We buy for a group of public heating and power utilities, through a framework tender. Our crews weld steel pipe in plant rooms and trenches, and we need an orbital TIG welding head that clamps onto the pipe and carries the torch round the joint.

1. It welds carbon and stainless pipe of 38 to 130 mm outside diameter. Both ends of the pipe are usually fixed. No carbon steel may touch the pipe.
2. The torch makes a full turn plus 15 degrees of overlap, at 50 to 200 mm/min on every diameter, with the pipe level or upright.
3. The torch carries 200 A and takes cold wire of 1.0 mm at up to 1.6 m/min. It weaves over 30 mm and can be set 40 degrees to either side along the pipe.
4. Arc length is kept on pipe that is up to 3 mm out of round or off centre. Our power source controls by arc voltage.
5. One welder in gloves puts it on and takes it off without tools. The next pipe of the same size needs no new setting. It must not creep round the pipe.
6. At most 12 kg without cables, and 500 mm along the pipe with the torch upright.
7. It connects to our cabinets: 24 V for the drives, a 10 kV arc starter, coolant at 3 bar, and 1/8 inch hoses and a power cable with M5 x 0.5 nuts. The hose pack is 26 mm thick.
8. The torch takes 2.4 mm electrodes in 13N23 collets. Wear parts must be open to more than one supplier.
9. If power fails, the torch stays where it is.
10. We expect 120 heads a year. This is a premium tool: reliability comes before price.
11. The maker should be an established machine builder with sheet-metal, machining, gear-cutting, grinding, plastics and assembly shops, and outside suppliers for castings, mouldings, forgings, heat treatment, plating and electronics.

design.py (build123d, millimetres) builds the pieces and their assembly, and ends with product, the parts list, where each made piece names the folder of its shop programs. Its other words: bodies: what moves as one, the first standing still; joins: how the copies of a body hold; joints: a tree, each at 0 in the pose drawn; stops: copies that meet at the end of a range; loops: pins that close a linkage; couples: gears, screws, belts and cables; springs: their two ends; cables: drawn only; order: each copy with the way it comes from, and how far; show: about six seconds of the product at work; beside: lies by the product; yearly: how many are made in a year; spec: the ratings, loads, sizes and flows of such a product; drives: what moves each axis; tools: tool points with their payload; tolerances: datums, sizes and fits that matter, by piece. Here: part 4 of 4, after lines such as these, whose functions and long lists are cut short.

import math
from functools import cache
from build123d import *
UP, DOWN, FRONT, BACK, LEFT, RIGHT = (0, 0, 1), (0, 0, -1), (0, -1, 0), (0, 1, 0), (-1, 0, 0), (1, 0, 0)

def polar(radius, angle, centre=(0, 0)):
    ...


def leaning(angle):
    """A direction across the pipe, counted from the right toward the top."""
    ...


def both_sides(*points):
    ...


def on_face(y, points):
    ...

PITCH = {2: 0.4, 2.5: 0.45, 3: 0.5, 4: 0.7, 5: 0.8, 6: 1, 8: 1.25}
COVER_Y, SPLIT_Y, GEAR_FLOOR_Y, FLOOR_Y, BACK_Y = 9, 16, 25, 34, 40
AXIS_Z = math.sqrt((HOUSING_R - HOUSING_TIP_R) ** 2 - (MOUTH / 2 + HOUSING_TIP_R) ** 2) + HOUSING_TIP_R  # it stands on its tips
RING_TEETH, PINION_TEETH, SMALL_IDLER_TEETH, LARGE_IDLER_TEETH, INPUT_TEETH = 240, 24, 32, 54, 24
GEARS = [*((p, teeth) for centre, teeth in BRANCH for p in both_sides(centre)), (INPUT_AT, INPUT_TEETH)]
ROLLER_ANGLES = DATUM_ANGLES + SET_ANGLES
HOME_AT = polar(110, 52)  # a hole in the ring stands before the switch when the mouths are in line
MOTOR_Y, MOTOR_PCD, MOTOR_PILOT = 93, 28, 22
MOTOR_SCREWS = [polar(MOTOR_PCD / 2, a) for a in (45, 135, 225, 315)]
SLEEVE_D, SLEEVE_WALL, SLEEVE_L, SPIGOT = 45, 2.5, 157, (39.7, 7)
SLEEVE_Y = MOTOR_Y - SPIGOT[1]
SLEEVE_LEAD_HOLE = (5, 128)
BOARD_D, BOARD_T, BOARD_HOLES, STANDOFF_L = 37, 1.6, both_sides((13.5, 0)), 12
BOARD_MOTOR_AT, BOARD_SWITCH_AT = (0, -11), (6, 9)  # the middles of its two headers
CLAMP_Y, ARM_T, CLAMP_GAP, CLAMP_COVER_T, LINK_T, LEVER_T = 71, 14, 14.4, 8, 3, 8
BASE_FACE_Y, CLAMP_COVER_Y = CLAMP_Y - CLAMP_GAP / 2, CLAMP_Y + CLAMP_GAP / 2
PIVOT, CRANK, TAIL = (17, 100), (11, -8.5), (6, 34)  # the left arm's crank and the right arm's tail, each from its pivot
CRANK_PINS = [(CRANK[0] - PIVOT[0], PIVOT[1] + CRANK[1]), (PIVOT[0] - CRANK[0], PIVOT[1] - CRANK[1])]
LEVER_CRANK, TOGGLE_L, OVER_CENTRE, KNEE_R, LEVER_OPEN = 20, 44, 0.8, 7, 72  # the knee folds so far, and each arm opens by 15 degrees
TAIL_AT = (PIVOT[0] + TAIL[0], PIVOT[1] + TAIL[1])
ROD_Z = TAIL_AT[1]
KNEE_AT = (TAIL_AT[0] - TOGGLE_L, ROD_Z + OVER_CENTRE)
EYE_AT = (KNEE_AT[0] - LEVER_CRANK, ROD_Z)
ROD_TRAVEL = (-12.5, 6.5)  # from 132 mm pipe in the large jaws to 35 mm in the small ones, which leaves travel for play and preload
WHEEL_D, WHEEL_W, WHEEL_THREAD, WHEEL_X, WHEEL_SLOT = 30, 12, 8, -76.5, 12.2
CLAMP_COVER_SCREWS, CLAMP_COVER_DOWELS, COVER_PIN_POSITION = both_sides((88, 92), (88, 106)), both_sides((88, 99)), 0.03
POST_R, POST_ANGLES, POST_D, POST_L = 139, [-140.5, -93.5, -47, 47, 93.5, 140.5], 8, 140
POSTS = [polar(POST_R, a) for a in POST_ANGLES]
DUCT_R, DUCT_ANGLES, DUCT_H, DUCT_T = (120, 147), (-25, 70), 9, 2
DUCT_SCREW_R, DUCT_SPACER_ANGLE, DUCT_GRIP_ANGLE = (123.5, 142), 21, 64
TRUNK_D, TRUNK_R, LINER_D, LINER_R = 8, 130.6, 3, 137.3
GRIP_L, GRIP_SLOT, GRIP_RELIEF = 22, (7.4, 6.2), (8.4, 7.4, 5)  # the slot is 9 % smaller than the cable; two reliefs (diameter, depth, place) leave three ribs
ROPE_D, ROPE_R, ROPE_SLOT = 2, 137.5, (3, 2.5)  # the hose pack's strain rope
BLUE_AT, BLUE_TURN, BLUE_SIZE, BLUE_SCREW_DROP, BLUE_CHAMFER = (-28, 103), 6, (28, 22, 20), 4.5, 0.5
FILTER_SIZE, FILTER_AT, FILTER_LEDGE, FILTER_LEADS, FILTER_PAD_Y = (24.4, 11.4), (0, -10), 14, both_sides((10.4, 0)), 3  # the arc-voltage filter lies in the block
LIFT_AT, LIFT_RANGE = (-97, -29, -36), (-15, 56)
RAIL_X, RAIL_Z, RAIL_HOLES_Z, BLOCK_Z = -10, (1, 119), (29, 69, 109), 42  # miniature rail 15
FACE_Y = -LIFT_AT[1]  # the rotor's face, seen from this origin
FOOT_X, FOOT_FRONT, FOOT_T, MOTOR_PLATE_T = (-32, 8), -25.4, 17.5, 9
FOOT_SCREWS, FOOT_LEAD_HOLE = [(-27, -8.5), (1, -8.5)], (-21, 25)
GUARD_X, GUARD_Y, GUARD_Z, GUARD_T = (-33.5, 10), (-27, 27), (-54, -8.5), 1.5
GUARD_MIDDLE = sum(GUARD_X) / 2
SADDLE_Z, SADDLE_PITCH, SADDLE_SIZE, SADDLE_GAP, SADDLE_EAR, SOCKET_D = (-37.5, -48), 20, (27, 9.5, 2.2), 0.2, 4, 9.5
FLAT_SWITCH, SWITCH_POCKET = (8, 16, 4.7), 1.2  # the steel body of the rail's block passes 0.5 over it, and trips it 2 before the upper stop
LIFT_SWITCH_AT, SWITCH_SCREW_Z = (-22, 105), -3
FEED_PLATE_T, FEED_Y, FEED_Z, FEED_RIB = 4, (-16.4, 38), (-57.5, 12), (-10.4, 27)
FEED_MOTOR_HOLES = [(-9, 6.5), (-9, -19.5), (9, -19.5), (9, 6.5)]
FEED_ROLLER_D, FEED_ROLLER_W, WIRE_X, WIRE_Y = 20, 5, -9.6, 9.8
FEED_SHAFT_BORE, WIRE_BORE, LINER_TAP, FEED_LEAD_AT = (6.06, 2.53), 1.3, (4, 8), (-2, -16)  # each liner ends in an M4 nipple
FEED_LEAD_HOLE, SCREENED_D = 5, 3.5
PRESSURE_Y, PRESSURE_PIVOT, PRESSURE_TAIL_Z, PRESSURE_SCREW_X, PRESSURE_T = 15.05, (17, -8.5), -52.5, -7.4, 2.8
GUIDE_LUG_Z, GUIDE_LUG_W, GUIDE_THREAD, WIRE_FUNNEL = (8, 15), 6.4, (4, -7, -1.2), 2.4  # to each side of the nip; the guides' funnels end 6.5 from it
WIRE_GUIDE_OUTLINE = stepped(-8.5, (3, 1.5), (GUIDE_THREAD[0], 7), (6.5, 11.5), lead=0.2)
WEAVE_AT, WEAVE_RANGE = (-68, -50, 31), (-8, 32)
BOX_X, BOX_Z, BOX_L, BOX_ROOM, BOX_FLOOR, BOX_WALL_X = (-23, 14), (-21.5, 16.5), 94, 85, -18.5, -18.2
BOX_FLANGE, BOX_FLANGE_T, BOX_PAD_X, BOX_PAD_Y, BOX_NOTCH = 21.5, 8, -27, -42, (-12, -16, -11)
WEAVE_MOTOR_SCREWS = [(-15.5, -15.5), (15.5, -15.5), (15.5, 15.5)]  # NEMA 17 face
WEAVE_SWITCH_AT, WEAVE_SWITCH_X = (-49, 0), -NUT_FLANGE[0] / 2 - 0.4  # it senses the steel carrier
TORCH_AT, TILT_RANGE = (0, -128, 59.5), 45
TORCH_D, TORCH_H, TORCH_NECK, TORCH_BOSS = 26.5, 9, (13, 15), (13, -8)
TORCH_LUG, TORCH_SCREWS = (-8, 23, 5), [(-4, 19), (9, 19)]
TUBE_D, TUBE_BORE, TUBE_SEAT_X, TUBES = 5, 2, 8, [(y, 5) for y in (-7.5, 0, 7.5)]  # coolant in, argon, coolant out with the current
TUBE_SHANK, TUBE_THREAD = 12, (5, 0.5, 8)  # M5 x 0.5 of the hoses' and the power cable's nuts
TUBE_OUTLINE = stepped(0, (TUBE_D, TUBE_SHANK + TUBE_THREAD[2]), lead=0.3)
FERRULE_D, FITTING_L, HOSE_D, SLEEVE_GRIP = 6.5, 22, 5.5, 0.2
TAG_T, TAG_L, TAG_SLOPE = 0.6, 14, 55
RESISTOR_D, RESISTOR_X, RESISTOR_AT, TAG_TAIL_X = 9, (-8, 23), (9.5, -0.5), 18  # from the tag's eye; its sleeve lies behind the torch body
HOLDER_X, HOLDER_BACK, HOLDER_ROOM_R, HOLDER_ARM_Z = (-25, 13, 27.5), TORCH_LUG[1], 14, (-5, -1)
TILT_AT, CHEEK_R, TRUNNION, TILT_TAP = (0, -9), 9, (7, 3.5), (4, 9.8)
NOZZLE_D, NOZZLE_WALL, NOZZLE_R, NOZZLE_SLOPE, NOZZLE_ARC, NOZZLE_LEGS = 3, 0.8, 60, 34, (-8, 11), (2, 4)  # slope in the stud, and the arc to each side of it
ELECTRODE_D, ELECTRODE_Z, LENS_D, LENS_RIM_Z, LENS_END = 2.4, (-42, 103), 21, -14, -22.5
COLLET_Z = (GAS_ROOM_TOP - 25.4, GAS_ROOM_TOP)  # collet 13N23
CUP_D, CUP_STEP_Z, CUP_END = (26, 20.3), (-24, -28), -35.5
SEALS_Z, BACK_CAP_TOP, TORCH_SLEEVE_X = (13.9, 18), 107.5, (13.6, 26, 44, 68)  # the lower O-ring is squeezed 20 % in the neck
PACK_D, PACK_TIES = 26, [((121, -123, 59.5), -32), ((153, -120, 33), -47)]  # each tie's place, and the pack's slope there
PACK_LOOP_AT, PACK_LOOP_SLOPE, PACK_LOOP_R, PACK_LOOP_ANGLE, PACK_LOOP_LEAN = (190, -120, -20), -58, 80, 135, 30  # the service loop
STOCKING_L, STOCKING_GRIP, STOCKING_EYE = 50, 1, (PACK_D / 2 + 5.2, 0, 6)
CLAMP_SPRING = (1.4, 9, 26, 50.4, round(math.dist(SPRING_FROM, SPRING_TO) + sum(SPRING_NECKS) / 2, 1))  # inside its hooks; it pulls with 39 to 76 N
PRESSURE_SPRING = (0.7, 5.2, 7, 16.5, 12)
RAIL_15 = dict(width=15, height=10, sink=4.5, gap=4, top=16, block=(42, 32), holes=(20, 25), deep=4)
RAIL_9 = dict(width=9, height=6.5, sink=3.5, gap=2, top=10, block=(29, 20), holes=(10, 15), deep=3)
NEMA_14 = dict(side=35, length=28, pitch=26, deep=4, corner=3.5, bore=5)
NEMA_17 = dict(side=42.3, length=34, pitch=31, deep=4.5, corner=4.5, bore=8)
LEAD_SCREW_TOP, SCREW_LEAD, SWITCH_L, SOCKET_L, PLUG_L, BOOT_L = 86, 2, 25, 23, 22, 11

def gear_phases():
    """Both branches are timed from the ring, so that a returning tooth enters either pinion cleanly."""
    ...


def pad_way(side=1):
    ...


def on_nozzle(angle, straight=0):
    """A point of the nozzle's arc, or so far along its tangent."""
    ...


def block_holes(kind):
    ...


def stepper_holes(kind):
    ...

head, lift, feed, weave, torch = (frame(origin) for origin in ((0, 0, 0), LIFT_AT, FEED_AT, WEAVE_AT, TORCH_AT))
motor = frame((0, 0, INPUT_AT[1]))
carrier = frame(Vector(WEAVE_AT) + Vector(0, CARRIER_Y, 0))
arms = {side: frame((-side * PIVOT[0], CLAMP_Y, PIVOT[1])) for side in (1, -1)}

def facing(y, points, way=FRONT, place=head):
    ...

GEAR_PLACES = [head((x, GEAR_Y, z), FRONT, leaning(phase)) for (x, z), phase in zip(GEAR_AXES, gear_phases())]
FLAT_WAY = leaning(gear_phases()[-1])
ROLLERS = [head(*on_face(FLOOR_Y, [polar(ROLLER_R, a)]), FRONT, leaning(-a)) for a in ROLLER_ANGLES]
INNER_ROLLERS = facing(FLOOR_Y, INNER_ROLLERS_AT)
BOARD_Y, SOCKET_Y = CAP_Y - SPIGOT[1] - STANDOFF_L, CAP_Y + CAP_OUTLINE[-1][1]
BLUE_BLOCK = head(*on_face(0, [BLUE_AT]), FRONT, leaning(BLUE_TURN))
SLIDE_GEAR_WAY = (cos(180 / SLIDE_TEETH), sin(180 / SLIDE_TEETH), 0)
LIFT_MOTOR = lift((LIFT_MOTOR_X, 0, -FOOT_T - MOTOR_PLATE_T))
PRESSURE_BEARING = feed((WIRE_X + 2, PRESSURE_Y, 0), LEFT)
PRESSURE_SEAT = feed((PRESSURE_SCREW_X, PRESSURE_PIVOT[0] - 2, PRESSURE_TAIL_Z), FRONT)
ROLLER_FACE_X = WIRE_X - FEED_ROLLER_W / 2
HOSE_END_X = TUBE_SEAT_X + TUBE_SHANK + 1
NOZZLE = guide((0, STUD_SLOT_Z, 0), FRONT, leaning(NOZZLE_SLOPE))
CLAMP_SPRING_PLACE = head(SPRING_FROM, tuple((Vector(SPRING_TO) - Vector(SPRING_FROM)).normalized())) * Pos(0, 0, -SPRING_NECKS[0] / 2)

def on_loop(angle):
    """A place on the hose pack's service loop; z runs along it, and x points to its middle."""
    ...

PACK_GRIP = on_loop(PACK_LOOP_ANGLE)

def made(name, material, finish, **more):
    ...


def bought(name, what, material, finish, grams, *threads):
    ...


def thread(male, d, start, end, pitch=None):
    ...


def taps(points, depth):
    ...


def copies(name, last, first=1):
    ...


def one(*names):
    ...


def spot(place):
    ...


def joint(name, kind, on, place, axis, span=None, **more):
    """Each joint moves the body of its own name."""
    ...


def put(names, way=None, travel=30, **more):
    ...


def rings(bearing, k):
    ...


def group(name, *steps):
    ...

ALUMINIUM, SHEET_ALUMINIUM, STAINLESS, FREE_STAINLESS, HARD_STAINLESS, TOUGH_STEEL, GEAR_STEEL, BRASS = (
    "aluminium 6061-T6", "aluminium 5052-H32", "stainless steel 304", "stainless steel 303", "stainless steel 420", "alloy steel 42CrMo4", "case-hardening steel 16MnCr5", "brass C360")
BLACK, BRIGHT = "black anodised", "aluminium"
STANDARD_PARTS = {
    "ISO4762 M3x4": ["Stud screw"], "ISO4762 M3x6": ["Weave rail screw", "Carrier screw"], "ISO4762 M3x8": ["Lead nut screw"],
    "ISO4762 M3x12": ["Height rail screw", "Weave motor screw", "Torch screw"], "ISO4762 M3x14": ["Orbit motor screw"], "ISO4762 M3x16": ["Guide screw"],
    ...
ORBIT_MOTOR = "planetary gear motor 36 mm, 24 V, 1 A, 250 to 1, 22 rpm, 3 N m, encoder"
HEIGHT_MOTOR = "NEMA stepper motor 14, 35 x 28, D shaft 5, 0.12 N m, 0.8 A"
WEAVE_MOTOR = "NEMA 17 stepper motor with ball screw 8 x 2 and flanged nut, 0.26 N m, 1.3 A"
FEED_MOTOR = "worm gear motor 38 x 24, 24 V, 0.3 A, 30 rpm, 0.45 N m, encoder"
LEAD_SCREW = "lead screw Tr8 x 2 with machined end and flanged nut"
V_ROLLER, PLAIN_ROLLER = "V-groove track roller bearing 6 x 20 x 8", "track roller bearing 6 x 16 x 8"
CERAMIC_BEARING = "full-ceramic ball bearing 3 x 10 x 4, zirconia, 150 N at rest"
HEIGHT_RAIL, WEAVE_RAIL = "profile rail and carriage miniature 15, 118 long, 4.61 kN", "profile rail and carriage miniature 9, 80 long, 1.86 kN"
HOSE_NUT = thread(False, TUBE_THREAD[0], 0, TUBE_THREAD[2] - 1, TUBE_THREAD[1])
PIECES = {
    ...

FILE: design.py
    **made("Rail stop", ALUMINIUM, BRIGHT), **made("Height carriage", ALUMINIUM, BLACK), **made("Slide foot", ALUMINIUM, BRIGHT), **made("Motor plate", ALUMINIUM, BRIGHT),
    **made("Slide gear", BRASS, "brass"), **made("Motor guard", SHEET_ALUMINIUM, BRIGHT), **made("Saddle", ALUMINIUM, BRIGHT),
    **made("Feeder body", ALUMINIUM, BLACK), **made("Feed roller", "tool steel O1", "blackened steel"), **made("Pressure lever", FREE_STAINLESS, "stainless steel"),
    **made("Pressure spring", "spring steel", "steel"), **made("Roller bush", "phenolic laminate", "#857660 plastic"), **made("Feeder cover", SHEET_ALUMINIUM, BLACK),
    **made("Wire guide", "acetal (POM)", "black plastic", threads=[thread(True, *GUIDE_THREAD)]),
    **made("Weave box", ALUMINIUM, BRIGHT, threads=[thread(False, 5, *((x, *WEAVE_SWITCH_AT) for x in (BOX_X[0], BOX_WALL_X)), 0.5)]),
    **made("Weave carrier", "steel C45", "nickel"), **made("End plate", SHEET_ALUMINIUM, BRIGHT), **made("Weave lid", ALUMINIUM, BLACK),
    **made("Spatter shield", STAINLESS, "stainless steel"), **made("Torch arm", FREE_STAINLESS, "stainless steel"), **made("Torch holder", "phenolic laminate", "#857660 plastic"),
    **made("Torch body", BRASS, "brass"), **made("Jacket lid", BRASS, "brass"), **made("Insulating ring", "PTFE", "white plastic"),
    **made("Torch tube", BRASS, "brass", threads=[thread(True, TUBE_THREAD[0], TUBE_SHANK, TUBE_OUTLINE[-1][1], TUBE_THREAD[1])]),
    **made("Guide spacer", "phenolic laminate", "#5a1c14 plastic"), **made("Guide link", "phosphor bronze", "bronze"), **made("Nozzle stud", BRASS, "brass"), **made("Wire nozzle", STAINLESS, "stainless steel"),
    **{name: {"bought": size, "finish": "steel" if size.startswith("BEARING") else "stainless steel"} for size, names in STANDARD_PARTS.items() for name in names},
    **bought("Roller hub", V_ROLLER, "bearing steel", "steel", 2), **bought("Roller wheel", V_ROLLER, "bearing steel", "steel", 9),
    **bought("Inner roller hub", PLAIN_ROLLER, "bearing steel", "steel", 2), **bought("Inner roller wheel", PLAIN_ROLLER, "bearing steel", "steel", 7),
    **bought("Pressure bearing inner ring", CERAMIC_BEARING, "zirconia ceramic", "white plastic", 0.3),
    **bought("Pressure bearing outer ring", CERAMIC_BEARING, "zirconia ceramic", "white plastic", 1),
    **bought("Shear pin", "grooved pin ISO 8740 2 x 14, brass", "brass", "brass", 0.4),
    **bought("Home switch", "inductive proximity switch M5 x 0.5, 24 V, PNP, 0.8 mm", "stainless steel", "stainless steel", 5, thread(True, 5, 0, SWITCH_L, 0.5)),
    **bought("Height switch", "inductive proximity switch 8 x 16 x 4.7, flush, 24 V, PNP, 1.5 mm", "PBT", "black plastic", 2),
    **bought("Orbit motor", ORBIT_MOTOR, "steel", "steel", 409, *taps([(*p, 0) for p in MOTOR_SCREWS], 7)), **bought("Orbit motor shaft", ORBIT_MOTOR, "steel C45", "steel", 11),
    **bought("Grommet", "rubber grommet for a 5 mm hole, 5 x 3, 2.5 mm panel", "rubber", "black rubber", 0.2),
    **bought("Lead bush", "push-in rubber cable bush for a 5 mm hole and a 3.5 mm lead", "rubber", "black rubber", 0.1),
    **bought("Standoff", "male-female hexagon standoff M2.5 x 12 + 6, 5 across flats, brass", "brass", "brass", 2, thread(True, 2.5, -6, 0), thread(False, 2.5, STANDOFF_L, STANDOFF_L - 6)),
    **bought("Orbit socket", "circular connector M12 A, 8 pins, panel, front mount, 30 V, 2 A", "brass", "nickel", 21, thread(True, 16, -15, 0, 1.5), thread(False, 12, -5, 4, 1)),
    **bought("Orbit plug", "circular cable plug M12 A, 8 pins, angled, 30 V, 2 A", "pa66", "black plastic", 22, thread(True, 12, 0, 8.5, 1)),
    **bought("Spring pin", "grooved pin with neck, DIN 1469, 4 x 20", "steel", "steel", 1.9),
    **bought("Toggle bush", "wrapped composite bush 6 x 8 x 8, PTFE lined", "steel", "steel", 1.2),
    **bought("Stop pin", "hardened dowel pin 4 m6 x 14, steel, ISO 8734", "bearing steel", "ground steel", 1.4),
    **bought("Cross link pin", "hardened dowel pin 6 m6 x 20, steel, ISO 8734", "bearing steel", "ground steel", 4.4),
    **bought("Arm pivot", "hardened dowel pin 8 m6 x 35, steel, ISO 8734", "bearing steel", "ground steel", 13.7),
    **bought("Cover spacer", "aluminium round spacer M3 x 9, plain, outside 6", "aluminium", BLACK, 0.5),
    **bought("Height rail", HEIGHT_RAIL, "bearing steel", "ground steel", 125), **bought("Height block", HEIGHT_RAIL, "bearing steel", "ground steel", 59, *taps(block_holes(RAIL_15), RAIL_15["deep"])),
    **bought("Weave rail", WEAVE_RAIL, "bearing steel", "ground steel", 30), **bought("Weave block", WEAVE_RAIL, "bearing steel", "ground steel", 16, *taps(block_holes(RAIL_9), RAIL_9["deep"])),
    **bought("Lead screw", LEAD_SCREW, "stainless steel 304", "steel", 30), **bought("Lead nut", LEAD_SCREW, "brass", "brass", 9),
    **bought("Height motor", HEIGHT_MOTOR, "steel", BRIGHT, 125, *taps(stepper_holes(NEMA_14), NEMA_14["deep"])), **bought("Height motor shaft", HEIGHT_MOTOR, "steel", "steel", 7),
    **bought("Weave motor", WEAVE_MOTOR, "steel", BRIGHT, 214, *taps(stepper_holes(NEMA_17), NEMA_17["deep"])),
    **bought("Ball screw", WEAVE_MOTOR, "bearing steel", "steel", 45), **bought("Ball nut", WEAVE_MOTOR, "bearing steel", "steel", 21),
    **bought("Feed motor", FEED_MOTOR, "zinc", "black paint", 85, *(thread(False, 3, (0, y, z), (5, y, z)) for y, z in FEED_MOTOR_HOLES)),
    **bought("Feed motor shaft", FEED_MOTOR, "steel", "steel", 5, *taps([(0, 0, -ROLLER_FACE_X - 0.1)], 7)),
    **bought("Lever pivot", "slotted pan head screw with shoulder, DIN 923, M3 x 3", "steel", "steel", 1, thread(True, 3, -4.5, 0)),
    **bought("Slide socket", "push-pull cable socket 9.5 mm, 14 poles, 30 V, 2 A", "brass", "aluminium", 8),
    **bought("Slide plug", "push-pull cable plug 8 mm, 14 poles, 30 V, 2 A", "brass", "aluminium", 7),
    **bought("Plug boot", "bend relief for a 4.5 mm cable", "rubber", "black rubber", 0.5),
    **bought("Gas lens", "TIG gas lens collet body for a 2.4 mm electrode", "brass", "brass", 32, thread(True, 10, TORCH_BOSS[1], 0, 1), thread(True, LENS_D, LENS_END, LENS_RIM_Z, 1.5)),
    **bought("Gas cup", "alumina gas lens cup, 16 mm bore", "alumina ceramic", "#dc6fa8 plastic", 19, thread(False, LENS_D, LENS_END, LENS_RIM_Z + 2, 1.5)),
    "Collet": {"bought": "TIG split collet 13N23, 2.4 mm", "material": "copper", "finish": "copper", "grams": 2, "flexible": True},
    **bought("Electrode", "tungsten electrode 2.4 mm, ground", "tungsten", "dark grey steel", 12),
    **bought("Back cap", "TIG long back cap M8 x 1", "phenolic", "black plastic", 11, thread(True, 8, COLLET_Z[1], 12.5, 1)),
    **bought("Cap seal", "O-ring 7.5 x 1.5, silicone", "silicone", "#a8442c rubber", 0.1),
    **bought("Sense tag", "ring terminal M3 with a high-voltage pulse resistor, 100 k, 15 kV, 7 x 25, in glued heat-shrink", "copper", "black rubber", 4),
    **bought("Hose end", "braided torch hose 1/8 inch, 10 bar, end nut M5 x 0.5", "brass", "brass", 4, HOSE_NUT),
    **bought("Power fitting", "water-cooled TIG power cable, 250 A, end nut M5 x 0.5", "brass", "brass", 4, HOSE_NUT),
    "Jacket tie": {"bought": "cable tie 2.5 x 160, nylon, 80 N", "material": "pa66", "finish": "black plastic", "grams": 0.45, "flexible": True},
    **bought("Pack grip", "wire-mesh cable grip for 20 to 30 mm, offset eye, 1 kN", "stainless steel", "stainless steel", 12),
    **bought("Torch sleeve", "silicone torch sleeve for three leads", "silicone", "black rubber", 7)}

GEAR_BODIES = ["left pinion", "right pinion", "left small idler", "right small idler", "left large idler", "right large idler", "input gear"]
GEAR_COPIES = [*copies("Pinion", 2), *copies("Small idler", 2), *copies("Large idler", 2), "Input gear-1"]
ROLLER_NUMBERS = range(1, len(ROLLERS) + 1)
BODIES = {
    "frame": ["Housing-1"],
    **{body: [GEAR_COPIES[k], f"Gear bearing inner ring-{k + 1}", f"Gear bearing inner ring-{k + 8}"] for k, body in enumerate(GEAR_BODIES)},
    **{f"roller {k}": [f"Roller wheel-{k}"] for k in ROLLER_NUMBERS},
    **{f"inner roller {k}": [f"Inner roller wheel-{k}"] for k in (1, 2)},
    "wheel": one("Adjusting wheel"), "rod": one("Eye rod", "Lever pin", "Washer M4", "Rod screw"),
    "toggle": [*copies("Toggle link", 2), *copies("Toggle pin", 2), "Stop pin-1"], "lever": ["Clamp lever-1", *copies("Toggle bush", 2)],
    "left arm": [*one("Left arm", "Jaw", "Jaw dowel"), *copies("Jaw screw", 2)], "cross link": [*copies("Cross link", 2), *copies("Cross link pin", 2)],
    "right arm": [*one("Right arm", "Spring pin"), "Toggle bush-3", "Jaw-2", "Jaw dowel-2", *copies("Jaw screw", 4, 3)],
    "orbit": [*one("Ring gear", "Faceplate", "Cable cover", "Cable grip", "Cable block", "Filter board", "Cable block screw", "Height rail", "Rail stop", "Rail stop screw", "Height switch",
                   "Height switch screw", "Slide foot", "Motor plate", "Height motor", "Motor guard", "Slide socket", "Slide plug", "Plug boot", "Feeder body", "Feed motor",
                   "Lead bush", "Lever pivot", "Pressure screw", "Feeder cover", "Pack grip"),
              *(name for piece, count in (("Faceplate screw", 5), ("Faceplate dowel", 2), ("Post", 6), ("Tab", 6), ("Tab screw", 6), ("Cover spacer", 4), ("Cable cover screw", 6),
                                          ("Height rail screw", 3), ("Rear screw", 4), ("Foot dowel", 2), ("Screw bearing outer ring", 2), ("Height motor screw", 4), ("Guard screw", 2),
                                          ("Saddle", 2), ("Saddle screw", 4), ("Saddle nut", 4), ("Feed motor screw", 3), ("Wire guide", 2), ("Feeder cover screw", 3)) for name in copies(piece, count))],
    "lead screw": [*one("Lead screw", "Slide gear", "Set screw"), *copies("Screw bearing inner ring", 2)], "height motor": ["Height motor shaft-1", "Slide gear-2", "Set screw-2"],
    "wire feed": one("Feed motor shaft", "Feed roller", "Roller bush", "Washer M3", "Feed roller screw"),
    "pressure lever": [*one("Pressure lever", "Pressure bearing inner ring", "Pressure bearing screw"), "Washer M3-3"], "pressure roller": one("Pressure bearing outer ring"),
    "height": [*one("Height block", "Height carriage", "Lead nut", "Weave box", "Weave rail", "Weave motor", "End plate", "Weave lid"),
               "Home switch-2", "Switch nut-2", "Screw bearing outer ring-3", "Saddle-3", "Slide socket-2", "Slide plug-2", "Plug boot-2", *copies("Saddle screw", 6, 5),
               *(name for piece, count in (("Carriage screw", 4), ("Lead nut screw", 2), ("Weave box screw", 3), ("Weave rail screw", 4), ("Weave motor screw", 3),
                                           ("End plate screw", 4), ("Lid screw", 2)) for name in copies(piece, count))],
    "ball screw": ["Ball screw-1", "Screw bearing inner ring-3"],
    "weave": [*one("Weave block", "Weave carrier", "Ball nut", "Spatter shield", "Torch arm", "Tilt pin"), "Jacket tie-2", *copies("Ball nut screw", 2), *copies("Carrier screw", 4), *copies("Torch arm screw", 4)],
    "tilt": [*one("Torch holder", "Tilt lock screw", "Torch body", "Jacket lid", "Torch sleeve", "Insulating ring", "Gas lens", "Gas cup", "Collet", "Electrode", "Back cap",
                  "Guide spacer", "Guide link", "Nozzle stud", "Wire nozzle", "Stud screw", "Stud lock screw", "Power fitting", "Sense tag", "Jacket tie"),
             "Washer M4-2", "Washer M3-2", *copies("Cap seal", 2), *copies("Torch screw", 2), *copies("Guide screw", 2), *copies("Torch tube", 3), *copies("Hose end", 2)]}
BODIES["input gear"] += one("Coupling hub", "Shear pin", "Overload coupling", "Orbit motor shaft") + copies("Coupling screw", 4)

PRESSED = [
    *((dowel, piece) for name, piece in (("Gear cover dowel", "Housing-1"), ("Clamp dowel", "Housing-1"), ("Arm pivot", "Clamp base-1"), ("Clamp cover dowel", "Clamp base-1"),
                                         ("Faceplate dowel", "Ring gear-1"), ("Foot dowel", "Slide foot-1")) for dowel in copies(name, 2)),
    *((pin, link) for pin in copies("Cross link pin", 2) for link in copies("Cross link", 2)), *((pin, link) for pin in (*copies("Toggle pin", 2), "Stop pin-1") for link in copies("Toggle link", 2)),
    *((bush, "Clamp lever-1") for bush in copies("Toggle bush", 2)), *((piece, "Right arm-1") for piece in ("Toggle bush-3", "Spring pin-1", "Jaw dowel-2")),
    ("Jaw dowel-1", "Left arm-1"), ("Lever pin-1", "Eye rod-1"), ("Tilt pin-1", "Torch arm-1"), ("Shear pin-1", "Overload coupling-1"), ("Shear pin-1", "Coupling hub-1"),
    *((post, "Faceplate-1") for post in copies("Post", 6)),
    *((f"Gear bearing inner ring-{k + 1}", GEAR_COPIES[k % 7]) for k in range(14)),
    ("Screw bearing outer ring-1", "Slide foot-1"), ("Screw bearing outer ring-2", "Motor plate-1"), ("Screw bearing outer ring-3", "Weave box-1"),
    ("Screw bearing inner ring-3", "Ball screw-1"),
    *(("Torch sleeve-1", end) for end in (*copies("Hose end", 2), "Power fitting-1")), ("Lead bush-1", "Feeder body-1"), ("Plug boot-1", "Slide plug-1"), ("Plug boot-2", "Slide plug-2"),  # rubber, stretched on by hand
    ("Slide plug-1", "Slide socket-1"), ("Slide plug-2", "Slide socket-2")]  # they latch inside, and let go when the sleeve is pulled
JOINS = [*([a, b, "press"] for a, b in PRESSED),
         *([piece, "Torch body-1", "solder"] for piece in ("Jacket lid-1", *copies("Torch tube", 3))), ["Wire nozzle-1", "Nozzle stud-1", "solder"],  # silver solder, by torch
         ["Electrode-1", "Collet-1", "clamp"], ["Roller bush-1", "Feed roller-1", "glue"],
         ["Filter board-1", "Cable block-1", "glue"]]  # potted in epoxy

JOINTS = [
    joint("orbit", "hinge", "frame", head(), BACK, (-380, 380), lifted=True),
    *(joint(body, "hinge", "frame", place, BACK) for body, place in zip(GEAR_BODIES, GEAR_PLACES)),
    *(joint(f"roller {k}", "hinge", "frame", ROLLERS[k - 1], BACK) for k in ROLLER_NUMBERS),
    *(joint(f"inner roller {k}", "hinge", "frame", place, BACK) for k, place in enumerate(INNER_ROLLERS, 1)),
    joint("height", "slide", "orbit", lift((RAIL_X, FACE_Y, BLOCK_Z)), UP, LIFT_RANGE),
    joint("lead screw", "hinge", "orbit", lift(), UP), joint("height motor", "hinge", "orbit", LIFT_MOTOR, UP),
    joint("weave", "slide", "height", carrier((0, 0, BOX_FLOOR)), BACK, WEAVE_RANGE), joint("ball screw", "hinge", "height", weave(), BACK),
    joint("tilt", "hinge", "weave", torch((HOLDER_X[0], *TILT_AT)), RIGHT, (-TILT_RANGE, TILT_RANGE), holds_by=["Washer M4-2", "Torch arm-1"]),
    joint("wire feed", "hinge", "orbit", feed(), RIGHT),
    joint("pressure lever", "hinge", "orbit", feed((-FEED_PLATE_T, *PRESSURE_PIVOT)), LEFT, (-0.3, 5)), joint("pressure roller", "hinge", "pressure lever", PRESSURE_BEARING, RIGHT),
    joint("wheel", "hinge", "frame", head((WHEEL_X, CLAMP_Y, ROD_Z)), RIGHT, [-travel * 360 / PITCH[8] for travel in ROD_TRAVEL[::-1]], after={"lever": 0}),
    joint("rod", "slide", "frame", head((WHEEL_X, CLAMP_Y, ROD_Z)), RIGHT, ROD_TRAVEL),
    joint("left arm", "hinge", "frame", arms[1](), FRONT), joint("right arm", "hinge", "frame", arms[-1](), FRONT),
    joint("toggle", "hinge", "right arm", *facing(CLAMP_Y, [TAIL_AT]), FRONT),
    joint("lever", "hinge", "toggle", *facing(CLAMP_Y, [KNEE_AT]), BACK, (0, LEVER_OPEN), holds_by="hand"),  # shut, pipe and spring hold the knee past centre; open, the spring holds it
    joint("cross link", "hinge", "left arm", *facing(CLAMP_Y, CRANK_PINS[:1]), FRONT)]
STOPS = [{"joint": name, "at": value, "between": one(*pair)} for name, value, *pair in (
    ("height", LIFT_RANGE[0], "Height carriage", "Slide foot"), ("height", LIFT_RANGE[1], "Height block", "Rail stop"),
    ("weave", WEAVE_RANGE[0], "Weave block", "Weave box"), ("weave", WEAVE_RANGE[1], "Weave carrier", "Weave box"),
    ("tilt", -TILT_RANGE, "Torch holder", "Tilt pin"), ("tilt", TILT_RANGE, "Torch holder", "Tilt pin"),
    ("rod", ROD_TRAVEL[0], "Eye rod", "Clamp base"), ("rod", ROD_TRAVEL[1], "Washer M4", "Clamp base"),
    ("lever", 0, "Clamp lever", "Stop pin"), ("lever", LEVER_OPEN, "Clamp lever", "Stop pin"))]
GEAR_DRIVERS = [*[("orbit", "Ring gear-1", RING_TEETH)] * 2, *((GEAR_BODIES[k], GEAR_COPIES[k], GEARS[k][1]) for k in range(5))]
COUPLES = [
    *({"follows": GEAR_BODIES[k], "drive": body, "ratio": -teeth / GEARS[k][1], "between": [GEAR_COPIES[k], copy]} for k, (body, copy, teeth) in enumerate(GEAR_DRIVERS)),
    *({"follows": f"roller {k}", "drive": "orbit", "between": [f"Roller wheel-{k}", "Ring gear-1"], "friction": True} for k in ROLLER_NUMBERS),  # each runs free while the ring's gap passes it
    *({"follows": f"inner roller {k}", "drive": "orbit", "between": [f"Inner roller wheel-{k}", "Ring gear-1"], "friction": True} for k in (1, 2)),
    {"follows": "lead screw", "drive": "height", "ratio": -360 / SCREW_LEAD, "between": one("Lead screw", "Lead nut"), "unit": True},
    {"follows": "height motor", "drive": "lead screw", "ratio": -1, "between": ["Slide gear-2", "Slide gear-1"]},
    {"follows": "ball screw", "drive": "weave", "ratio": -360 / SCREW_LEAD, "between": one("Ball screw", "Ball nut"), "unit": True},
    {"follows": "pressure roller", "drive": "wire feed", "between": one("Pressure bearing outer ring", "Feed roller"), "friction": True},  # the wire lies between them
    {"follows": "rod", "drive": "wheel", "ratio": -PITCH[8] / 360, "between": one("Eye rod", "Adjusting wheel")}]


def roller_steps(k):
    """The top rollers drop into their pockets; the others slide in under the ring's teeth."""
    outward = [round(6.5 * v, 2) for v in leaning(90 - ROLLER_ANGLES[k - 1])]
    way_in = {"path": [outward, [0, -40, 0]]} if k > 3 else {"way": FRONT, "travel": 40}
    pin = f"Roller pin-{k - 3}" if k > 3 else f"Datum pin-{k}"
    return [put([f"Roller hub-{k}", f"Roller wheel-{k}"], **way_in), put(pin, FRONT, 50), put(f"Roller locknut-{k}", BACK)]


def gear_steps(k):
    """Both bearings are pressed onto the gear by their inner rings; then it slips into the housing."""
    return [group(GEAR_BODIES[k], put(GEAR_COPIES[k]), put(rings("Gear bearing", k + 1), BACK, 45), put(rings("Gear bearing", k + 8), FRONT)), put(f"@{GEAR_BODIES[k]}", FRONT, 70)]


ORDER = [
    put("Housing-1"), *(step for k in ROLLER_NUMBERS[:3] for step in roller_steps(k)),
    *(put([f"Inner roller hub-{k}", f"Inner roller wheel-{k}"], FRONT, 40) for k in (1, 2)), put(copies("Datum pin", 5, 4), FRONT, 50), put(copies("Roller locknut", 13, 12), BACK),
    group("ring", put("Ring gear-1"), put(copies("Faceplate dowel", 2), FRONT)), put("@ring", FRONT, 40, turn={"at": spot(head()), "axis": list(BACK), "angle": 180}),
    *(step for k in ROLLER_NUMBERS[3:] for step in roller_steps(k)),
    *(step for k in range(len(GEARS)) for step in gear_steps(k)), put(copies("Gear cover dowel", 2), FRONT), put("Gear cover-1", FRONT), put(copies("Gear cover screw", 6), FRONT),
    put("Handle-1", UP), put(copies("Handle screw", 2), UP, 45), put(copies("Rear foot", 2), BACK), put(copies("Rear foot screw", 2), BACK, 90), put("Home switch-1", BACK), put("Switch nut-1", BACK),

    put(copies("Clamp dowel", 2), BACK), put("Clamp base-1", BACK), put(copies("Clamp base screw", 4), BACK, 45), put([*copies("Arm pivot", 2), *copies("Clamp cover dowel", 2)], BACK, 40),
    group("lever", put("Clamp lever-1"), put(copies("Toggle bush", 2), BACK)),
    group("toggle", put("Toggle link-1"), put([*copies("Toggle pin", 2), "Stop pin-1"], BACK), put("@lever", BACK), put("Eye rod-1", LEFT), put("Lever pin-1", BACK)),
    put("Adjusting wheel-1", BACK, 40), put("@toggle", path=[[40, 0, 0], [0, 30, 0]]), put("Washer M4-1", LEFT), put("Rod screw-1", LEFT),
    group("left arm", put("Left arm-1"), put("Jaw dowel-1", pad_way(1)), put("Jaw-1", [-v for v in pad_way(1)]), put(copies("Jaw screw", 2), pad_way(1))),
    group("right arm", put("Right arm-1"), put(["Toggle bush-3", "Spring pin-1"], BACK), put("Jaw dowel-2", pad_way(-1)), put("Jaw-2", [-v for v in pad_way(-1)]), put(copies("Jaw screw", 4, 3), pad_way(-1))),
    group("arms", put("Cross link-1"), put(copies("Cross link pin", 2), BACK), put("@left arm", BACK, 70), put("@right arm", BACK, 70), put("Cross link-2", BACK)),
    put("@arms", BACK, 70), put("Toggle link-2", BACK), put("Clamp cover-1", BACK), put(copies("Clamp cover screw", 4), BACK), put("Clamp spring-1", BACK),

    group("coupling", put("Overload coupling-1"), put("Coupling hub-1", FRONT), put("Shear pin-1", leaning(gear_phases()[-1] + 90))),
    group("orbit drive", put(one("Orbit motor", "Orbit motor shaft")), put("@coupling", FRONT), put(copies("Coupling screw", 4, 3), FLAT_WAY), put("Motor neck-1", FRONT, 65),
          *(put(f"Orbit motor screw-{k + 1}", path=[[0, -16, 0], [3 * x, 0, 3 * z]]) for k, (x, z) in enumerate(MOTOR_SCREWS))),
    put("@orbit drive", BACK, 50), put(copies("Neck screw", 4), BACK, 20), put(copies("Coupling screw", 2), FLAT_WAY),
    put("Motor sleeve-1", BACK, 130), put("Grommet-1", RIGHT), put("Sleeve screw-1", LEFT), put("Sleeve screw-2", RIGHT),
    group("sleeve cap", put("Sleeve cap-1"), put("Orbit socket-1", BACK), put(copies("Standoff", 2), FRONT), put("Junction board-1", FRONT), put(copies("Board screw", 2), FRONT)),
    put("@sleeve cap", BACK, 45), put("Sleeve screw-3", UP), put("Sleeve screw-4", DOWN, 15), put("Orbit plug-1", BACK),

    group("roller", put("Feed roller-1"), put("Roller bush-1", LEFT)),
    group("feeder", put("Feeder body-1"), put(one("Feed motor", "Feed motor shaft"), RIGHT), put([*copies("Feed motor screw", 3), "Lead bush-1"], LEFT), put("Wire guide-1", UP), put("Wire guide-2", DOWN, 10),
          put("@roller", LEFT), put("Washer M3-1", LEFT), put("Feed roller screw-1", LEFT), put("Pressure lever-1", LEFT), put("Lever pivot-1", LEFT),
          put(rings("Pressure bearing", 1), LEFT), put("Washer M3-3", LEFT), put("Pressure bearing screw-1", LEFT), put("Pressure spring-1", FRONT), put("Pressure screw-1", FRONT, 60)),
    group("motor plate", put("Motor plate-1"), put(rings("Screw bearing", 2), UP), put(one("Height motor", "Height motor shaft"), DOWN), put("Slide gear-2", UP), put("Set screw-2", RIGHT)),
    group("height drive", put("Slide foot-1"), put(rings("Screw bearing", 1), DOWN), put(copies("Foot dowel", 2), DOWN), put("Lead screw-1", UP), put("Slide gear-1", DOWN), put("Set screw-1", SLIDE_GEAR_WAY),
          put("@motor plate", DOWN), put(copies("Height motor screw", 4), UP, 35)),
    group("carriage", put("Height carriage-1"), put("Lead nut-1", DOWN), put(copies("Lead nut screw", 2), DOWN)),
    group("rotor", put("Faceplate-1"), put(one("Height rail", "Height block"), FRONT), put("Height rail screw-1", FRONT, aside={"Height block-1": [0, 0, 15]}),
          put(copies("Height rail screw", 3, 2), FRONT, aside={"Height block-1": [0, 0, -5]}), put("Rail stop-1", FRONT), put("Rail stop screw-1", FRONT),
          put("Height switch-1", FRONT), put("Height switch screw-1", FRONT), put("@carriage", FRONT), put(copies("Carriage screw", 4), FRONT, 15),
          put("@height drive", DOWN, 90), put(copies("Rear screw", 2), BACK), put("@feeder", LEFT, 40), put(copies("Rear screw", 4, 3), BACK), put(copies("Post", 6), FRONT)),
    put("@rotor", FRONT), put(copies("Faceplate screw", 5), FRONT),
    group("guard", put("Motor guard-1"), put("Slide socket-1", FRONT), put(copies("Saddle", 2), FRONT), put(copies("Saddle screw", 4), FRONT), put(copies("Saddle nut", 4), BACK, 60)),
    put("@guard", FRONT, 60), put(copies("Guard screw", 2), LEFT),
    put("Feeder cover-1", FRONT), put(copies("Feeder cover screw", 3), FRONT), put("Slide plug-1", UP, 15), put("Plug boot-1", UP, 15),
    group("filter", put("Cable block-1"), put("Filter board-1", BACK)), put("@filter", FRONT), put([*copies("Cover spacer", 4), "Cable grip-1"], FRONT),
    put("Cable cover-1", FRONT, POST_L), put([*copies("Cable cover screw", 6), "Cable block screw-1"], FRONT),

    group("carrier", put("Weave carrier-1"), put("Ball nut-1", BACK), put(copies("Ball nut screw", 2), BACK)),
    group("weave slide", put("Weave box-1"), put(rings("Screw bearing", 3), FRONT), put(one("Weave rail", "Weave block"), UP, 40),
          put(copies("Weave rail screw", 2), UP, 40, aside={"Weave block-1": [0, WEAVE_RANGE[1], 0]}), put(copies("Weave rail screw", 4, 3), UP, 40),
          put("@carrier", UP, 40), put(copies("Carrier screw", 4), UP), put(one("Weave motor", "Ball screw"), BACK, 105),
          *(put(f"Weave motor screw-{k + 1}", path=[[0, -12.5, 0], [2 * x, 0, 0]]) for k, (x, _) in enumerate(WEAVE_MOTOR_SCREWS)),
          put("End plate-1", FRONT), put(copies("End plate screw", 4), FRONT), put("Home switch-2", LEFT), put("Switch nut-2", LEFT),
          put("Slide socket-2", UP), put("Saddle-3", UP), put(copies("Saddle screw", 6, 5), UP), put("Slide plug-2", FRONT), put("Plug boot-2", FRONT)),
    put("@weave slide", RIGHT, 10), put(copies("Weave box screw", 3), LEFT),

    group("torch arm", put("Torch arm-1"), put("Tilt pin-1", RIGHT)),
    put("Spatter shield-1", RIGHT), put("@torch arm", RIGHT, 10), put(copies("Torch arm screw", 4), RIGHT, 10),
    group("nozzle", put("Nozzle stud-1"), put("Wire nozzle-1", BACK, 15)),
    group("wire guide", put("Guide link-1"), put("@nozzle", BACK), put("Washer M3-2", FRONT), put("Stud screw-1", FRONT), put("Stud lock screw-1", RIGHT)),
    group("torch body", put("Torch body-1"), put("Jacket lid-1", DOWN), put(copies("Torch tube", 3), RIGHT),
          put("Hose end-2", RIGHT), put(one("Hose end", "Power fitting"), RIGHT), put("Torch sleeve-1", RIGHT, 60)),
    group("back cap", put("Back cap-1"), put("Cap seal-2", DOWN), put("Cap seal-1", DOWN)),
    group("torch", put("Torch holder-1"), put("Guide spacer-1", DOWN), put("@wire guide", FRONT), put(copies("Guide screw", 2), BACK), put("@torch body", UP), put("Sense tag-1", UP), put(copies("Torch screw", 2), UP),
          put("Insulating ring-1", DOWN), put("Gas lens-1", DOWN), put("Gas cup-1", DOWN), put("Collet-1", UP), put("Electrode-1", UP, 60), put("@back cap", UP, 100)),
    put("@torch", RIGHT, 10), put("Washer M4-2", LEFT, 15), put("Tilt lock screw-1", LEFT, 15), put("Weave lid-1", FRONT, 95), put(copies("Lid screw", 2), UP),
    put([*copies("Jacket tie", 2), "Pack grip-1"], in_place="tied"),

    put(copies("Tab", 6), FRONT), put(copies("Tab screw", 6), FRONT), put(copies("Large jaw", 2), BACK, 60)]


def cable(d, finish, *runs, start=None, end=None):
    """Each run is a body, the frame that its points are given in, and the points."""
    bodies, points = zip(*((body, place(p).position) for body, place, *run in runs for p in run))
    legs = [(b - a).normalized() for a, b in zip(points, points[1:])]
    ways = [Vector(start or legs[0]), *(a + b for a, b in zip(legs, legs[1:])), Vector(end or legs[-1])]
    return {"d": d, "finish": finish, "through": [[body, [round(v, 1) for v in p], [round(v, 2) for v in way.normalized()]] for body, p, way in zip(bodies, points, ways)]}


def along_rotor(y, *stations):
    return on_face(y, [polar(radius, angle) for radius, angle in stations])


def in_block(point):
    return BLUE_BLOCK * Pos(point)


def in_pack_grip(point):
    return PACK_GRIP * Pos(point)


RUBBER, BRAID, GLASS_BRAID, LEAD_D = "black rubber", "#b8babc plastic", "#e6e0c8 fabric", 1.6  # BRAID: a tinned screen in a clear jacket
CABLE_SPLIT = along_rotor(-4, (TRUNK_R, DUCT_ANGLES[0] - 2))[0]
BREAKOUT = (-118, -12, 99)  # where the feed lead leaves the height cable
MOTOR_LEAD_Y = MOTOR_Y + 115
MOTOR_LEAD_LOOP = [(x, MOTOR_LEAD_Y + y, z) for x, y, z in ((0, 0, -7.5), (1, 7, -3.5), (0.5, 9.5, 4.5), (-4, 7, 11.5), (-10.5, 2.5, 12.5), (-16.5, -2, 6),
                                                            (-17, -2, -5), (-9, 1.5, -12), (-2.5, 7, -13))]  # slack, so that the board is plugged outside the sleeve
SENSE_END = tuple(Vector(*TORCH_SCREWS[0], TORCH_LUG[2]) + Vector(TAG_TAIL_X, *RESISTOR_AT) + Vector(leaning(TAG_SLOPE)) * TAG_L)
FILTER_FACE = FILTER_LEDGE - BOARD_T
FILTER_OUT, FILTER_IN = ([(x, BLUE_SCREW_DROP, FILTER_FACE - SCREENED_D), (x, 0, FILTER_FACE - SCREENED_D), (x, FILTER_PAD_Y + FILTER_AT[1], FILTER_FACE)] for x, _ in FILTER_LEADS)
LIFT_SOCKET_TAIL, WEAVE_SOCKET_TAIL = (GUARD_MIDDLE, GUARD_Y[0] - SOCKET_D / 2, SADDLE_Z[0] + SADDLE_SIZE[1] / 2 - SOCKET_L), (0, SOCKET_L - 4, BOX_FLANGE + SOCKET_D / 2)
HOSE_AT, HOSE_PACK_AT = (TORCH_SLEEVE_X[-1], *TUBES[1]), (106, 1, 7)
GRIP_ENDS = [DUCT_GRIP_ANGLE + side * math.degrees(GRIP_L / 2 / TRUNK_R) for side in (1, -1)]
ROPE_Y = ROPE_D / 2 + 0.1 - DUCT_H
ROPE_LOOP = on_face(ROPE_Y, [polar((POST_D + ROPE_D) / 2 + 0.1, POST_ANGLES[3] + a, POSTS[3]) for a in (20, -35, -90, -145, -200)])
ROPE_END = (STOCKING_EYE[0] + 2, 0, STOCKING_EYE[2] - 2)  # it is swaged round the wire of the eye
TUBE_MOUTHS = [spot(torch((TUBE_SEAT_X + TUBE_SHANK, y, z))) for y, z in TUBES]
LINER_ENDS = [(WIRE_X, WIRE_Y, side * (GUIDE_LUG_Z[1] + WIRE_GUIDE_OUTLINE[-1][1] - 1)) for side in (1, -1)]

# Rails, all from the cabinet and fused there; its stop button cuts the arc and every drive while the argon runs on:
#   welding current, 200 A at 10 to 15 V, electrode negative: water-cooled power cable in the hose pack, screwed to the rear torch tube
#   arc voltage, the height signal: 100 k resistor at the torch, which stands the starter's 10 kV; filter in the blue block (under 45 V and 1 mA behind it); screened pair of the control cable
#   24 V, 2 A, orbit: servo driver, orbit cable, M12 pins 1 and 2, junction board, motor (1 A rated, 27 N m an ampere at the rotor)
#     the weld program sets the driver's limit by the pipe: 0.33 A from 38 mm, 0.55 A from 60, 0.75 A from 76 and 0.9 A from 90, which with the head's own 6 N m takes the jaws' whole grip on 38 mm pipe, and stays under it on larger pipe
#   24 V, 0.1 A, signals: M12 pins 3 and 4; the board makes 5 V for the encoder and drives its lines (pins 5 and 6), and feeds the home switch (pin 7)
#   24 V stepper drivers: height 0.8 A through the guard's plug, weave 1.3 A through the weave box's plug, each with its home switch; the height slide homes away from the pipe
#   24 V, 0.6 A, wire feed: speed controller, screened lead, motor and encoder
# There are no brakes and no fans: without power the gearhead's friction, the lead screw, the weave motor's detent torque and the worm hold their loads.
# The hose pack pulls on the rotor through a coated 2 mm steel rope, from its mesh grip to the foot of the upper right post. Between that grip and the torch
# the pack is 160 mm longer than the rope, which is as far as the torch ever stands from the cable grip, so this loop stays slack whichever way the pack is pulled.
CABLES = [
    *(cable(HOSE_D, GLASS_BRAID, ("tilt", torch, (HOSE_END_X + FITTING_L, y, z), (TORCH_SLEEVE_X[2] + 2, y, z), (HOSE_AT[0], 0.75 * y, z), (88, 0.4 * y, z), HOSE_PACK_AT), start=RIGHT)
      for y, z in TUBES),  # coolant, argon and the power cable
    cable(11.5, GLASS_BRAID, ("tilt", torch, HOSE_AT, (88, 0, 5), HOSE_PACK_AT), ("tilt", head, PACK_TIES[0][0]), start=RIGHT),  # their heat sleeve, which the first tie holds
    cable(PACK_D, "black fabric", ("tilt", torch, (104, 3, 8)), ("tilt", head, PACK_TIES[0][0]), ("weave", head, PACK_TIES[1][0], PACK_LOOP_AT),
          ("orbit", on_loop, PACK_LOOP_ANGLE / 3, 2 * PACK_LOOP_ANGLE / 3), ("orbit", in_pack_grip, *((0, 0, z) for z in (0, STOCKING_L / 2, STOCKING_L + 15))), start=(1, 0, -0.3)),  # hose pack
    cable(ROPE_D, "black plastic", ("orbit", head, *along_rotor(ROPE_Y, (ROPE_R + 1, 53)), *ROPE_LOOP, *along_rotor(ROPE_Y, (ROPE_R, 54), *((ROPE_R, a) for a in GRIP_ENDS[::-1])),
                                    (138, -9, 42), (154, -12, 38), (180, -15, 27), (220, -25, 5)), ("orbit", in_pack_grip, ROPE_END)),  # its strain rope
    cable(TRUNK_D, RUBBER, ("weave", head, (156, -112, 27)), ("orbit", head, (165, -72, 31), (166, -34, 33), (152, -9, 34), (132, -4, 36),
                            *along_rotor(-TRUNK_D / 2 - 0.1, *((TRUNK_R, a) for a in (*GRIP_ENDS, 47, 21, 0, -21))), CABLE_SPLIT)),  # control cable
    cable(4.5, RUBBER, ("orbit", head, CABLE_SPLIT),
          ("height", weave, (-22, -38, 57), (-26, -64, 40), (-23, -85, 28), (-6, -91, 26), (7, -79, 29), (0, -4 - PLUG_L - BOOT_L, WEAVE_SOCKET_TAIL[2])),
          start=leaning(207), end=BACK),  # weave cable; its loop rises with the slide, inside the upper left post
    cable(4.5, RUBBER, ("orbit", head, CABLE_SPLIT, (-80, -4, 111), (-101, -7, 104), BREAKOUT, (-134, -34, 85), (-139, -55, 58), (-129, -70, 33), (-114, -68, 2)),
          ("orbit", lift, (*LIFT_SOCKET_TAIL[:2], LIFT_SOCKET_TAIL[2] + SOCKET_L + PLUG_L + BOOT_L)), start=leaning(195), end=DOWN),  # height cable
    cable(SCREENED_D, BRAID, ("orbit", head, BREAKOUT, (-120, -50, 97), (-114, -88, 92), (-117, -105, 104), (-127, -96, 112), (-134, -79, 102), (-140, -60, 72), (-142, -48, 43), (-139, -41, 16)),
          ("orbit", feed, (-FEED_PLATE_T - 1, *FEED_LEAD_AT), (1.5, *FEED_LEAD_AT)), start=FRONT, end=RIGHT),  # feed motor and encoder
    cable(SCREENED_D, BRAID, ("tilt", torch, SENSE_END, (34, 30, 34), (43, 38, 54), (26, 60, 75)), ("orbit", head, (-3, -35, 130), (-15, -16, 119)), ("orbit", in_block, *FILTER_IN),
          start=leaning(TAG_SLOPE), end=leaning(BLUE_TURN - 90)),  # arc-voltage lead, from the torch to the filter
    cable(SCREENED_D, BRAID, ("orbit", in_block, *FILTER_OUT[::-1]),
          ("orbit", head, (-43, -16, 115), (-54, -28, 118), (-69, -46, 118), (-85, -52, 114), (-97, -38, 111), (-90, -22, 111), (-75, -11, 115), CABLE_SPLIT), start=leaning(BLUE_TURN + 90)),  # and on from the filter
    cable(LINER_D, RUBBER, ("weave", head, (150, -112, 36)), ("orbit", head, (143, -85, 50), (141, -50, 61), (132, -23, 75), (118, -7, 90), *along_rotor(-LINER_D / 2 - 0.2, (145.2, 45), (LINER_R, 21), (136, -5)),
                            *along_rotor(-5, (LINER_R, -21)), (-80, -13, 121), (-106, -20.5, 105), (-124, -26, 81)),
          ("orbit", feed, LINER_ENDS[0]), end=DOWN),  # PTFE wire liner to the feeder, bent to 55 mm at the least
    cable(LINER_D, RUBBER, ("orbit", feed, LINER_ENDS[1]),
          ("orbit", head, (-134, -33.5, -26), (-135.5, -50, -45.5), (-130, -74, -54), (-116, -107, -42), (-107, -128, -9), (-106, -130, 30), (-109, -117, 67), (-106, -96, 99), (-85, -74, 121), (-51, -60, 131)),
          ("height", head, (12, -63, 128)), ("tilt", torch, (50, 43, 44), (58.5, 20, 14), (51, 6, -6), tuple((NOZZLE * Pos(on_nozzle(NOZZLE_ARC[1], NOZZLE_LEGS[1]))).position - torch().position)),
          start=DOWN, end=leaning(NOZZLE_SLOPE + NOZZLE_ARC[1] + 180)),  # and to the nozzle, on which its ferrule is crimped, bent to 45 mm at the least
    cable(10, RUBBER, ("frame", head, (108, 239, 181), (118, 230, 181), (136, 204, 169.5))),  # the orbit cable's bend relief
    cable(6.5, RUBBER, ("frame", motor, (29, SOCKET_Y + 21.5, 0)),
          ("frame", head, (80, 258, 177), (118, 230, 181), (138, 200, 167), (152, 130, 135), (158, 60, 100), (171, 10, 64), (198, 8, 37), (221, 8, 6), (252, 8, -60), (300, 8, 3.3 - AXIS_Z)), start=RIGHT, end=RIGHT),  # orbit cable
    cable(2.6, RUBBER, ("frame", head, *on_face(FLOOR_Y + SWITCH_L, [HOME_AT]), (86, 80, 71), (79, 99, 90), (57, 110, 125)),
          ("frame", motor, (28, 125, -3), (28, 180, 0), (37, 205, 0), (SLEEVE_D / 2 + 3, SLEEVE_Y + SLEEVE_LEAD_HOLE[1], 0), (16, SLEEVE_Y + SLEEVE_LEAD_HOLE[1], 0), *on_face(BOARD_Y - BOARD_T, [BOARD_SWITCH_AT])), start=BACK, end=BACK),  # orbit home switch
    cable(3, RUBBER, ("frame", motor, *MOTOR_LEAD_LOOP, *on_face(BOARD_Y - BOARD_T, [BOARD_MOTOR_AT])), start=BACK, end=BACK),  # orbit motor and encoder
    cable(4, RUBBER, ("frame", motor, (0, BOARD_Y, 0), (0, SOCKET_Y - 19, 0))),  # board to the socket
    cable(2, RUBBER, ("orbit", lift, LIFT_SOCKET_TAIL, (-14, -26.5, -60.5), (-17, -21.5, -55), (-18, -NEMA_14["side"] / 2, -47)), start=DOWN, end=BACK),  # height motor
    cable(LEAD_D, RUBBER, ("orbit", lift, LIFT_SOCKET_TAIL, (-8, -26.5, -60), (-3, -21.5, -54), (3, -20.5, -45), (5.8, -12, -40), (5.8, 15, -38), (-5, 23.5, -34), (*FOOT_LEAD_HOLE, -FOOT_T - 2), (*FOOT_LEAD_HOLE, -3),
                           *on_face(FACE_Y - 1.5, [(LIFT_SWITCH_AT[0], z) for z in (8, 50, LIFT_SWITCH_AT[1] - FLAT_SWITCH[1] / 2)])), start=DOWN, end=UP),  # height switch
    cable(2.5, RUBBER, ("height", weave, WEAVE_SOCKET_TAIL, (0, 31, 28), (0, 38, NEMA_17["side"] / 2)), start=BACK, end=DOWN),  # weave motor
    cable(LEAD_D, RUBBER, ("height", weave, WEAVE_SOCKET_TAIL, (-7, 27, 26), (-17, 19, 25), (-25, 5, 19), (-25, -39, 15), (-27, -45, 7), (-29, -44, -6), (-38, -46, -12), (-45, -48, -6),
                           (WEAVE_SWITCH_X - SWITCH_L, *WEAVE_SWITCH_AT)), start=BACK, end=RIGHT)]  # weave switch: along the box's wall and under the switch, clear of the post above


def cover_pin_holes(dowel_y, pivot_y):
    """The clamp's cover goes onto two dowels and both pivots at once, so each piece has these four holes reamed in one set-up."""
    return {"features": [{"at": list(p), "position": COVER_PIN_POSITION} for p in (*on_face(dowel_y, CLAMP_COVER_DOWELS), *on_face(pivot_y, both_sides(PIVOT)))]}


product = {
    "name": "Open-arc orbital TIG pipe welding head", "yearly": 120, "pieces": PIECES, "bodies": BODIES, "joins": JOINS, "joints": JOINTS, "stops": STOPS, "couples": COUPLES,
    "loops": [{"between": pair, "at": spot(*facing(CLAMP_Y, [pin])), "axis": list(FRONT)} for pair, pin in ((["lever", "rod"], EYE_AT), (["cross link", "right arm"], CRANK_PINS[1]))],
    "springs": [{"copy": "Clamp spring-1", "from": ["rod", spot(CLAMP_SPRING_PLACE)], "to": ["right arm", spot(CLAMP_SPRING_PLACE * Pos(0, 0, CLAMP_SPRING[4]))]},
                {"copy": "Pressure spring-1", "from": ["pressure lever", spot(PRESSURE_SEAT)], "to": ["orbit", spot(PRESSURE_SEAT * Pos(0, 0, PRESSURE_SPRING[4]))]}],
    "drives": [{"joint": "orbit", "by": one("Orbit motor", "Orbit motor shaft"), "rated": 15, "peak": 25, "speed": 13.2},
               {"joint": "height", "by": one("Height motor", "Height motor shaft"), "rated": 80, "peak": 120, "speed": 15},
               {"joint": "weave", "by": one("Weave motor", "Ball screw"), "rated": 150, "peak": 300, "speed": 30},
               {"joint": "wire feed", "by": one("Feed motor", "Feed motor shaft"), "rated": 0.45, "peak": 0.9, "speed": 180}],
    "tools": [{"on": "Electrode-1", "at": spot(torch((0, 0, ELECTRODE_Z[0]))), "payload_kg": 1}],
    "cables": CABLES,
    "tolerances": {"Clamp base": cover_pin_holes(CLAMP_COVER_Y - 3, BASE_FACE_Y - 3), "Clamp cover": cover_pin_holes(CLAMP_COVER_Y + 4, CLAMP_COVER_Y + 4)},
    "beside": copies("Large jaw", 2),
    "order": ORDER,
    "show": [{"move": {"height": 30}, "seconds": 1}, {"move": {"lever": LEVER_OPEN}, "seconds": 0.6}, {"move": {"lever": 0}, "seconds": 0.6},
             {"move": {"height": 22, "weave": 12}, "seconds": 0.6},
             *({"move": {"orbit": 47.5 * k, "weave": 12 + 9 * (-1) ** k, "wire feed": 120 * k}, "seconds": 0.5, "steady": True} for k in range(1, 9)),
             {"move": {"height": 45}, "seconds": 0.5}],
    "spec": {"grams": 10870, "volts": 24,
             "loads": [{"on": f"Jaw-{k + 1}", "newtons": 1000, "way": [-side, 0, 0]} for k, side in enumerate(arms)],
             "flows": [{"of": "water", "bar": 3, "in": TUBE_MOUTHS[0], "out": TUBE_MOUTHS[2], "bore": 1.5},
                       {"of": "argon", "bar": 0.5, "in": TUBE_MOUTHS[1], "out": spot(torch((4, 0, CUP_END + 1))), "bore": 1}]}}
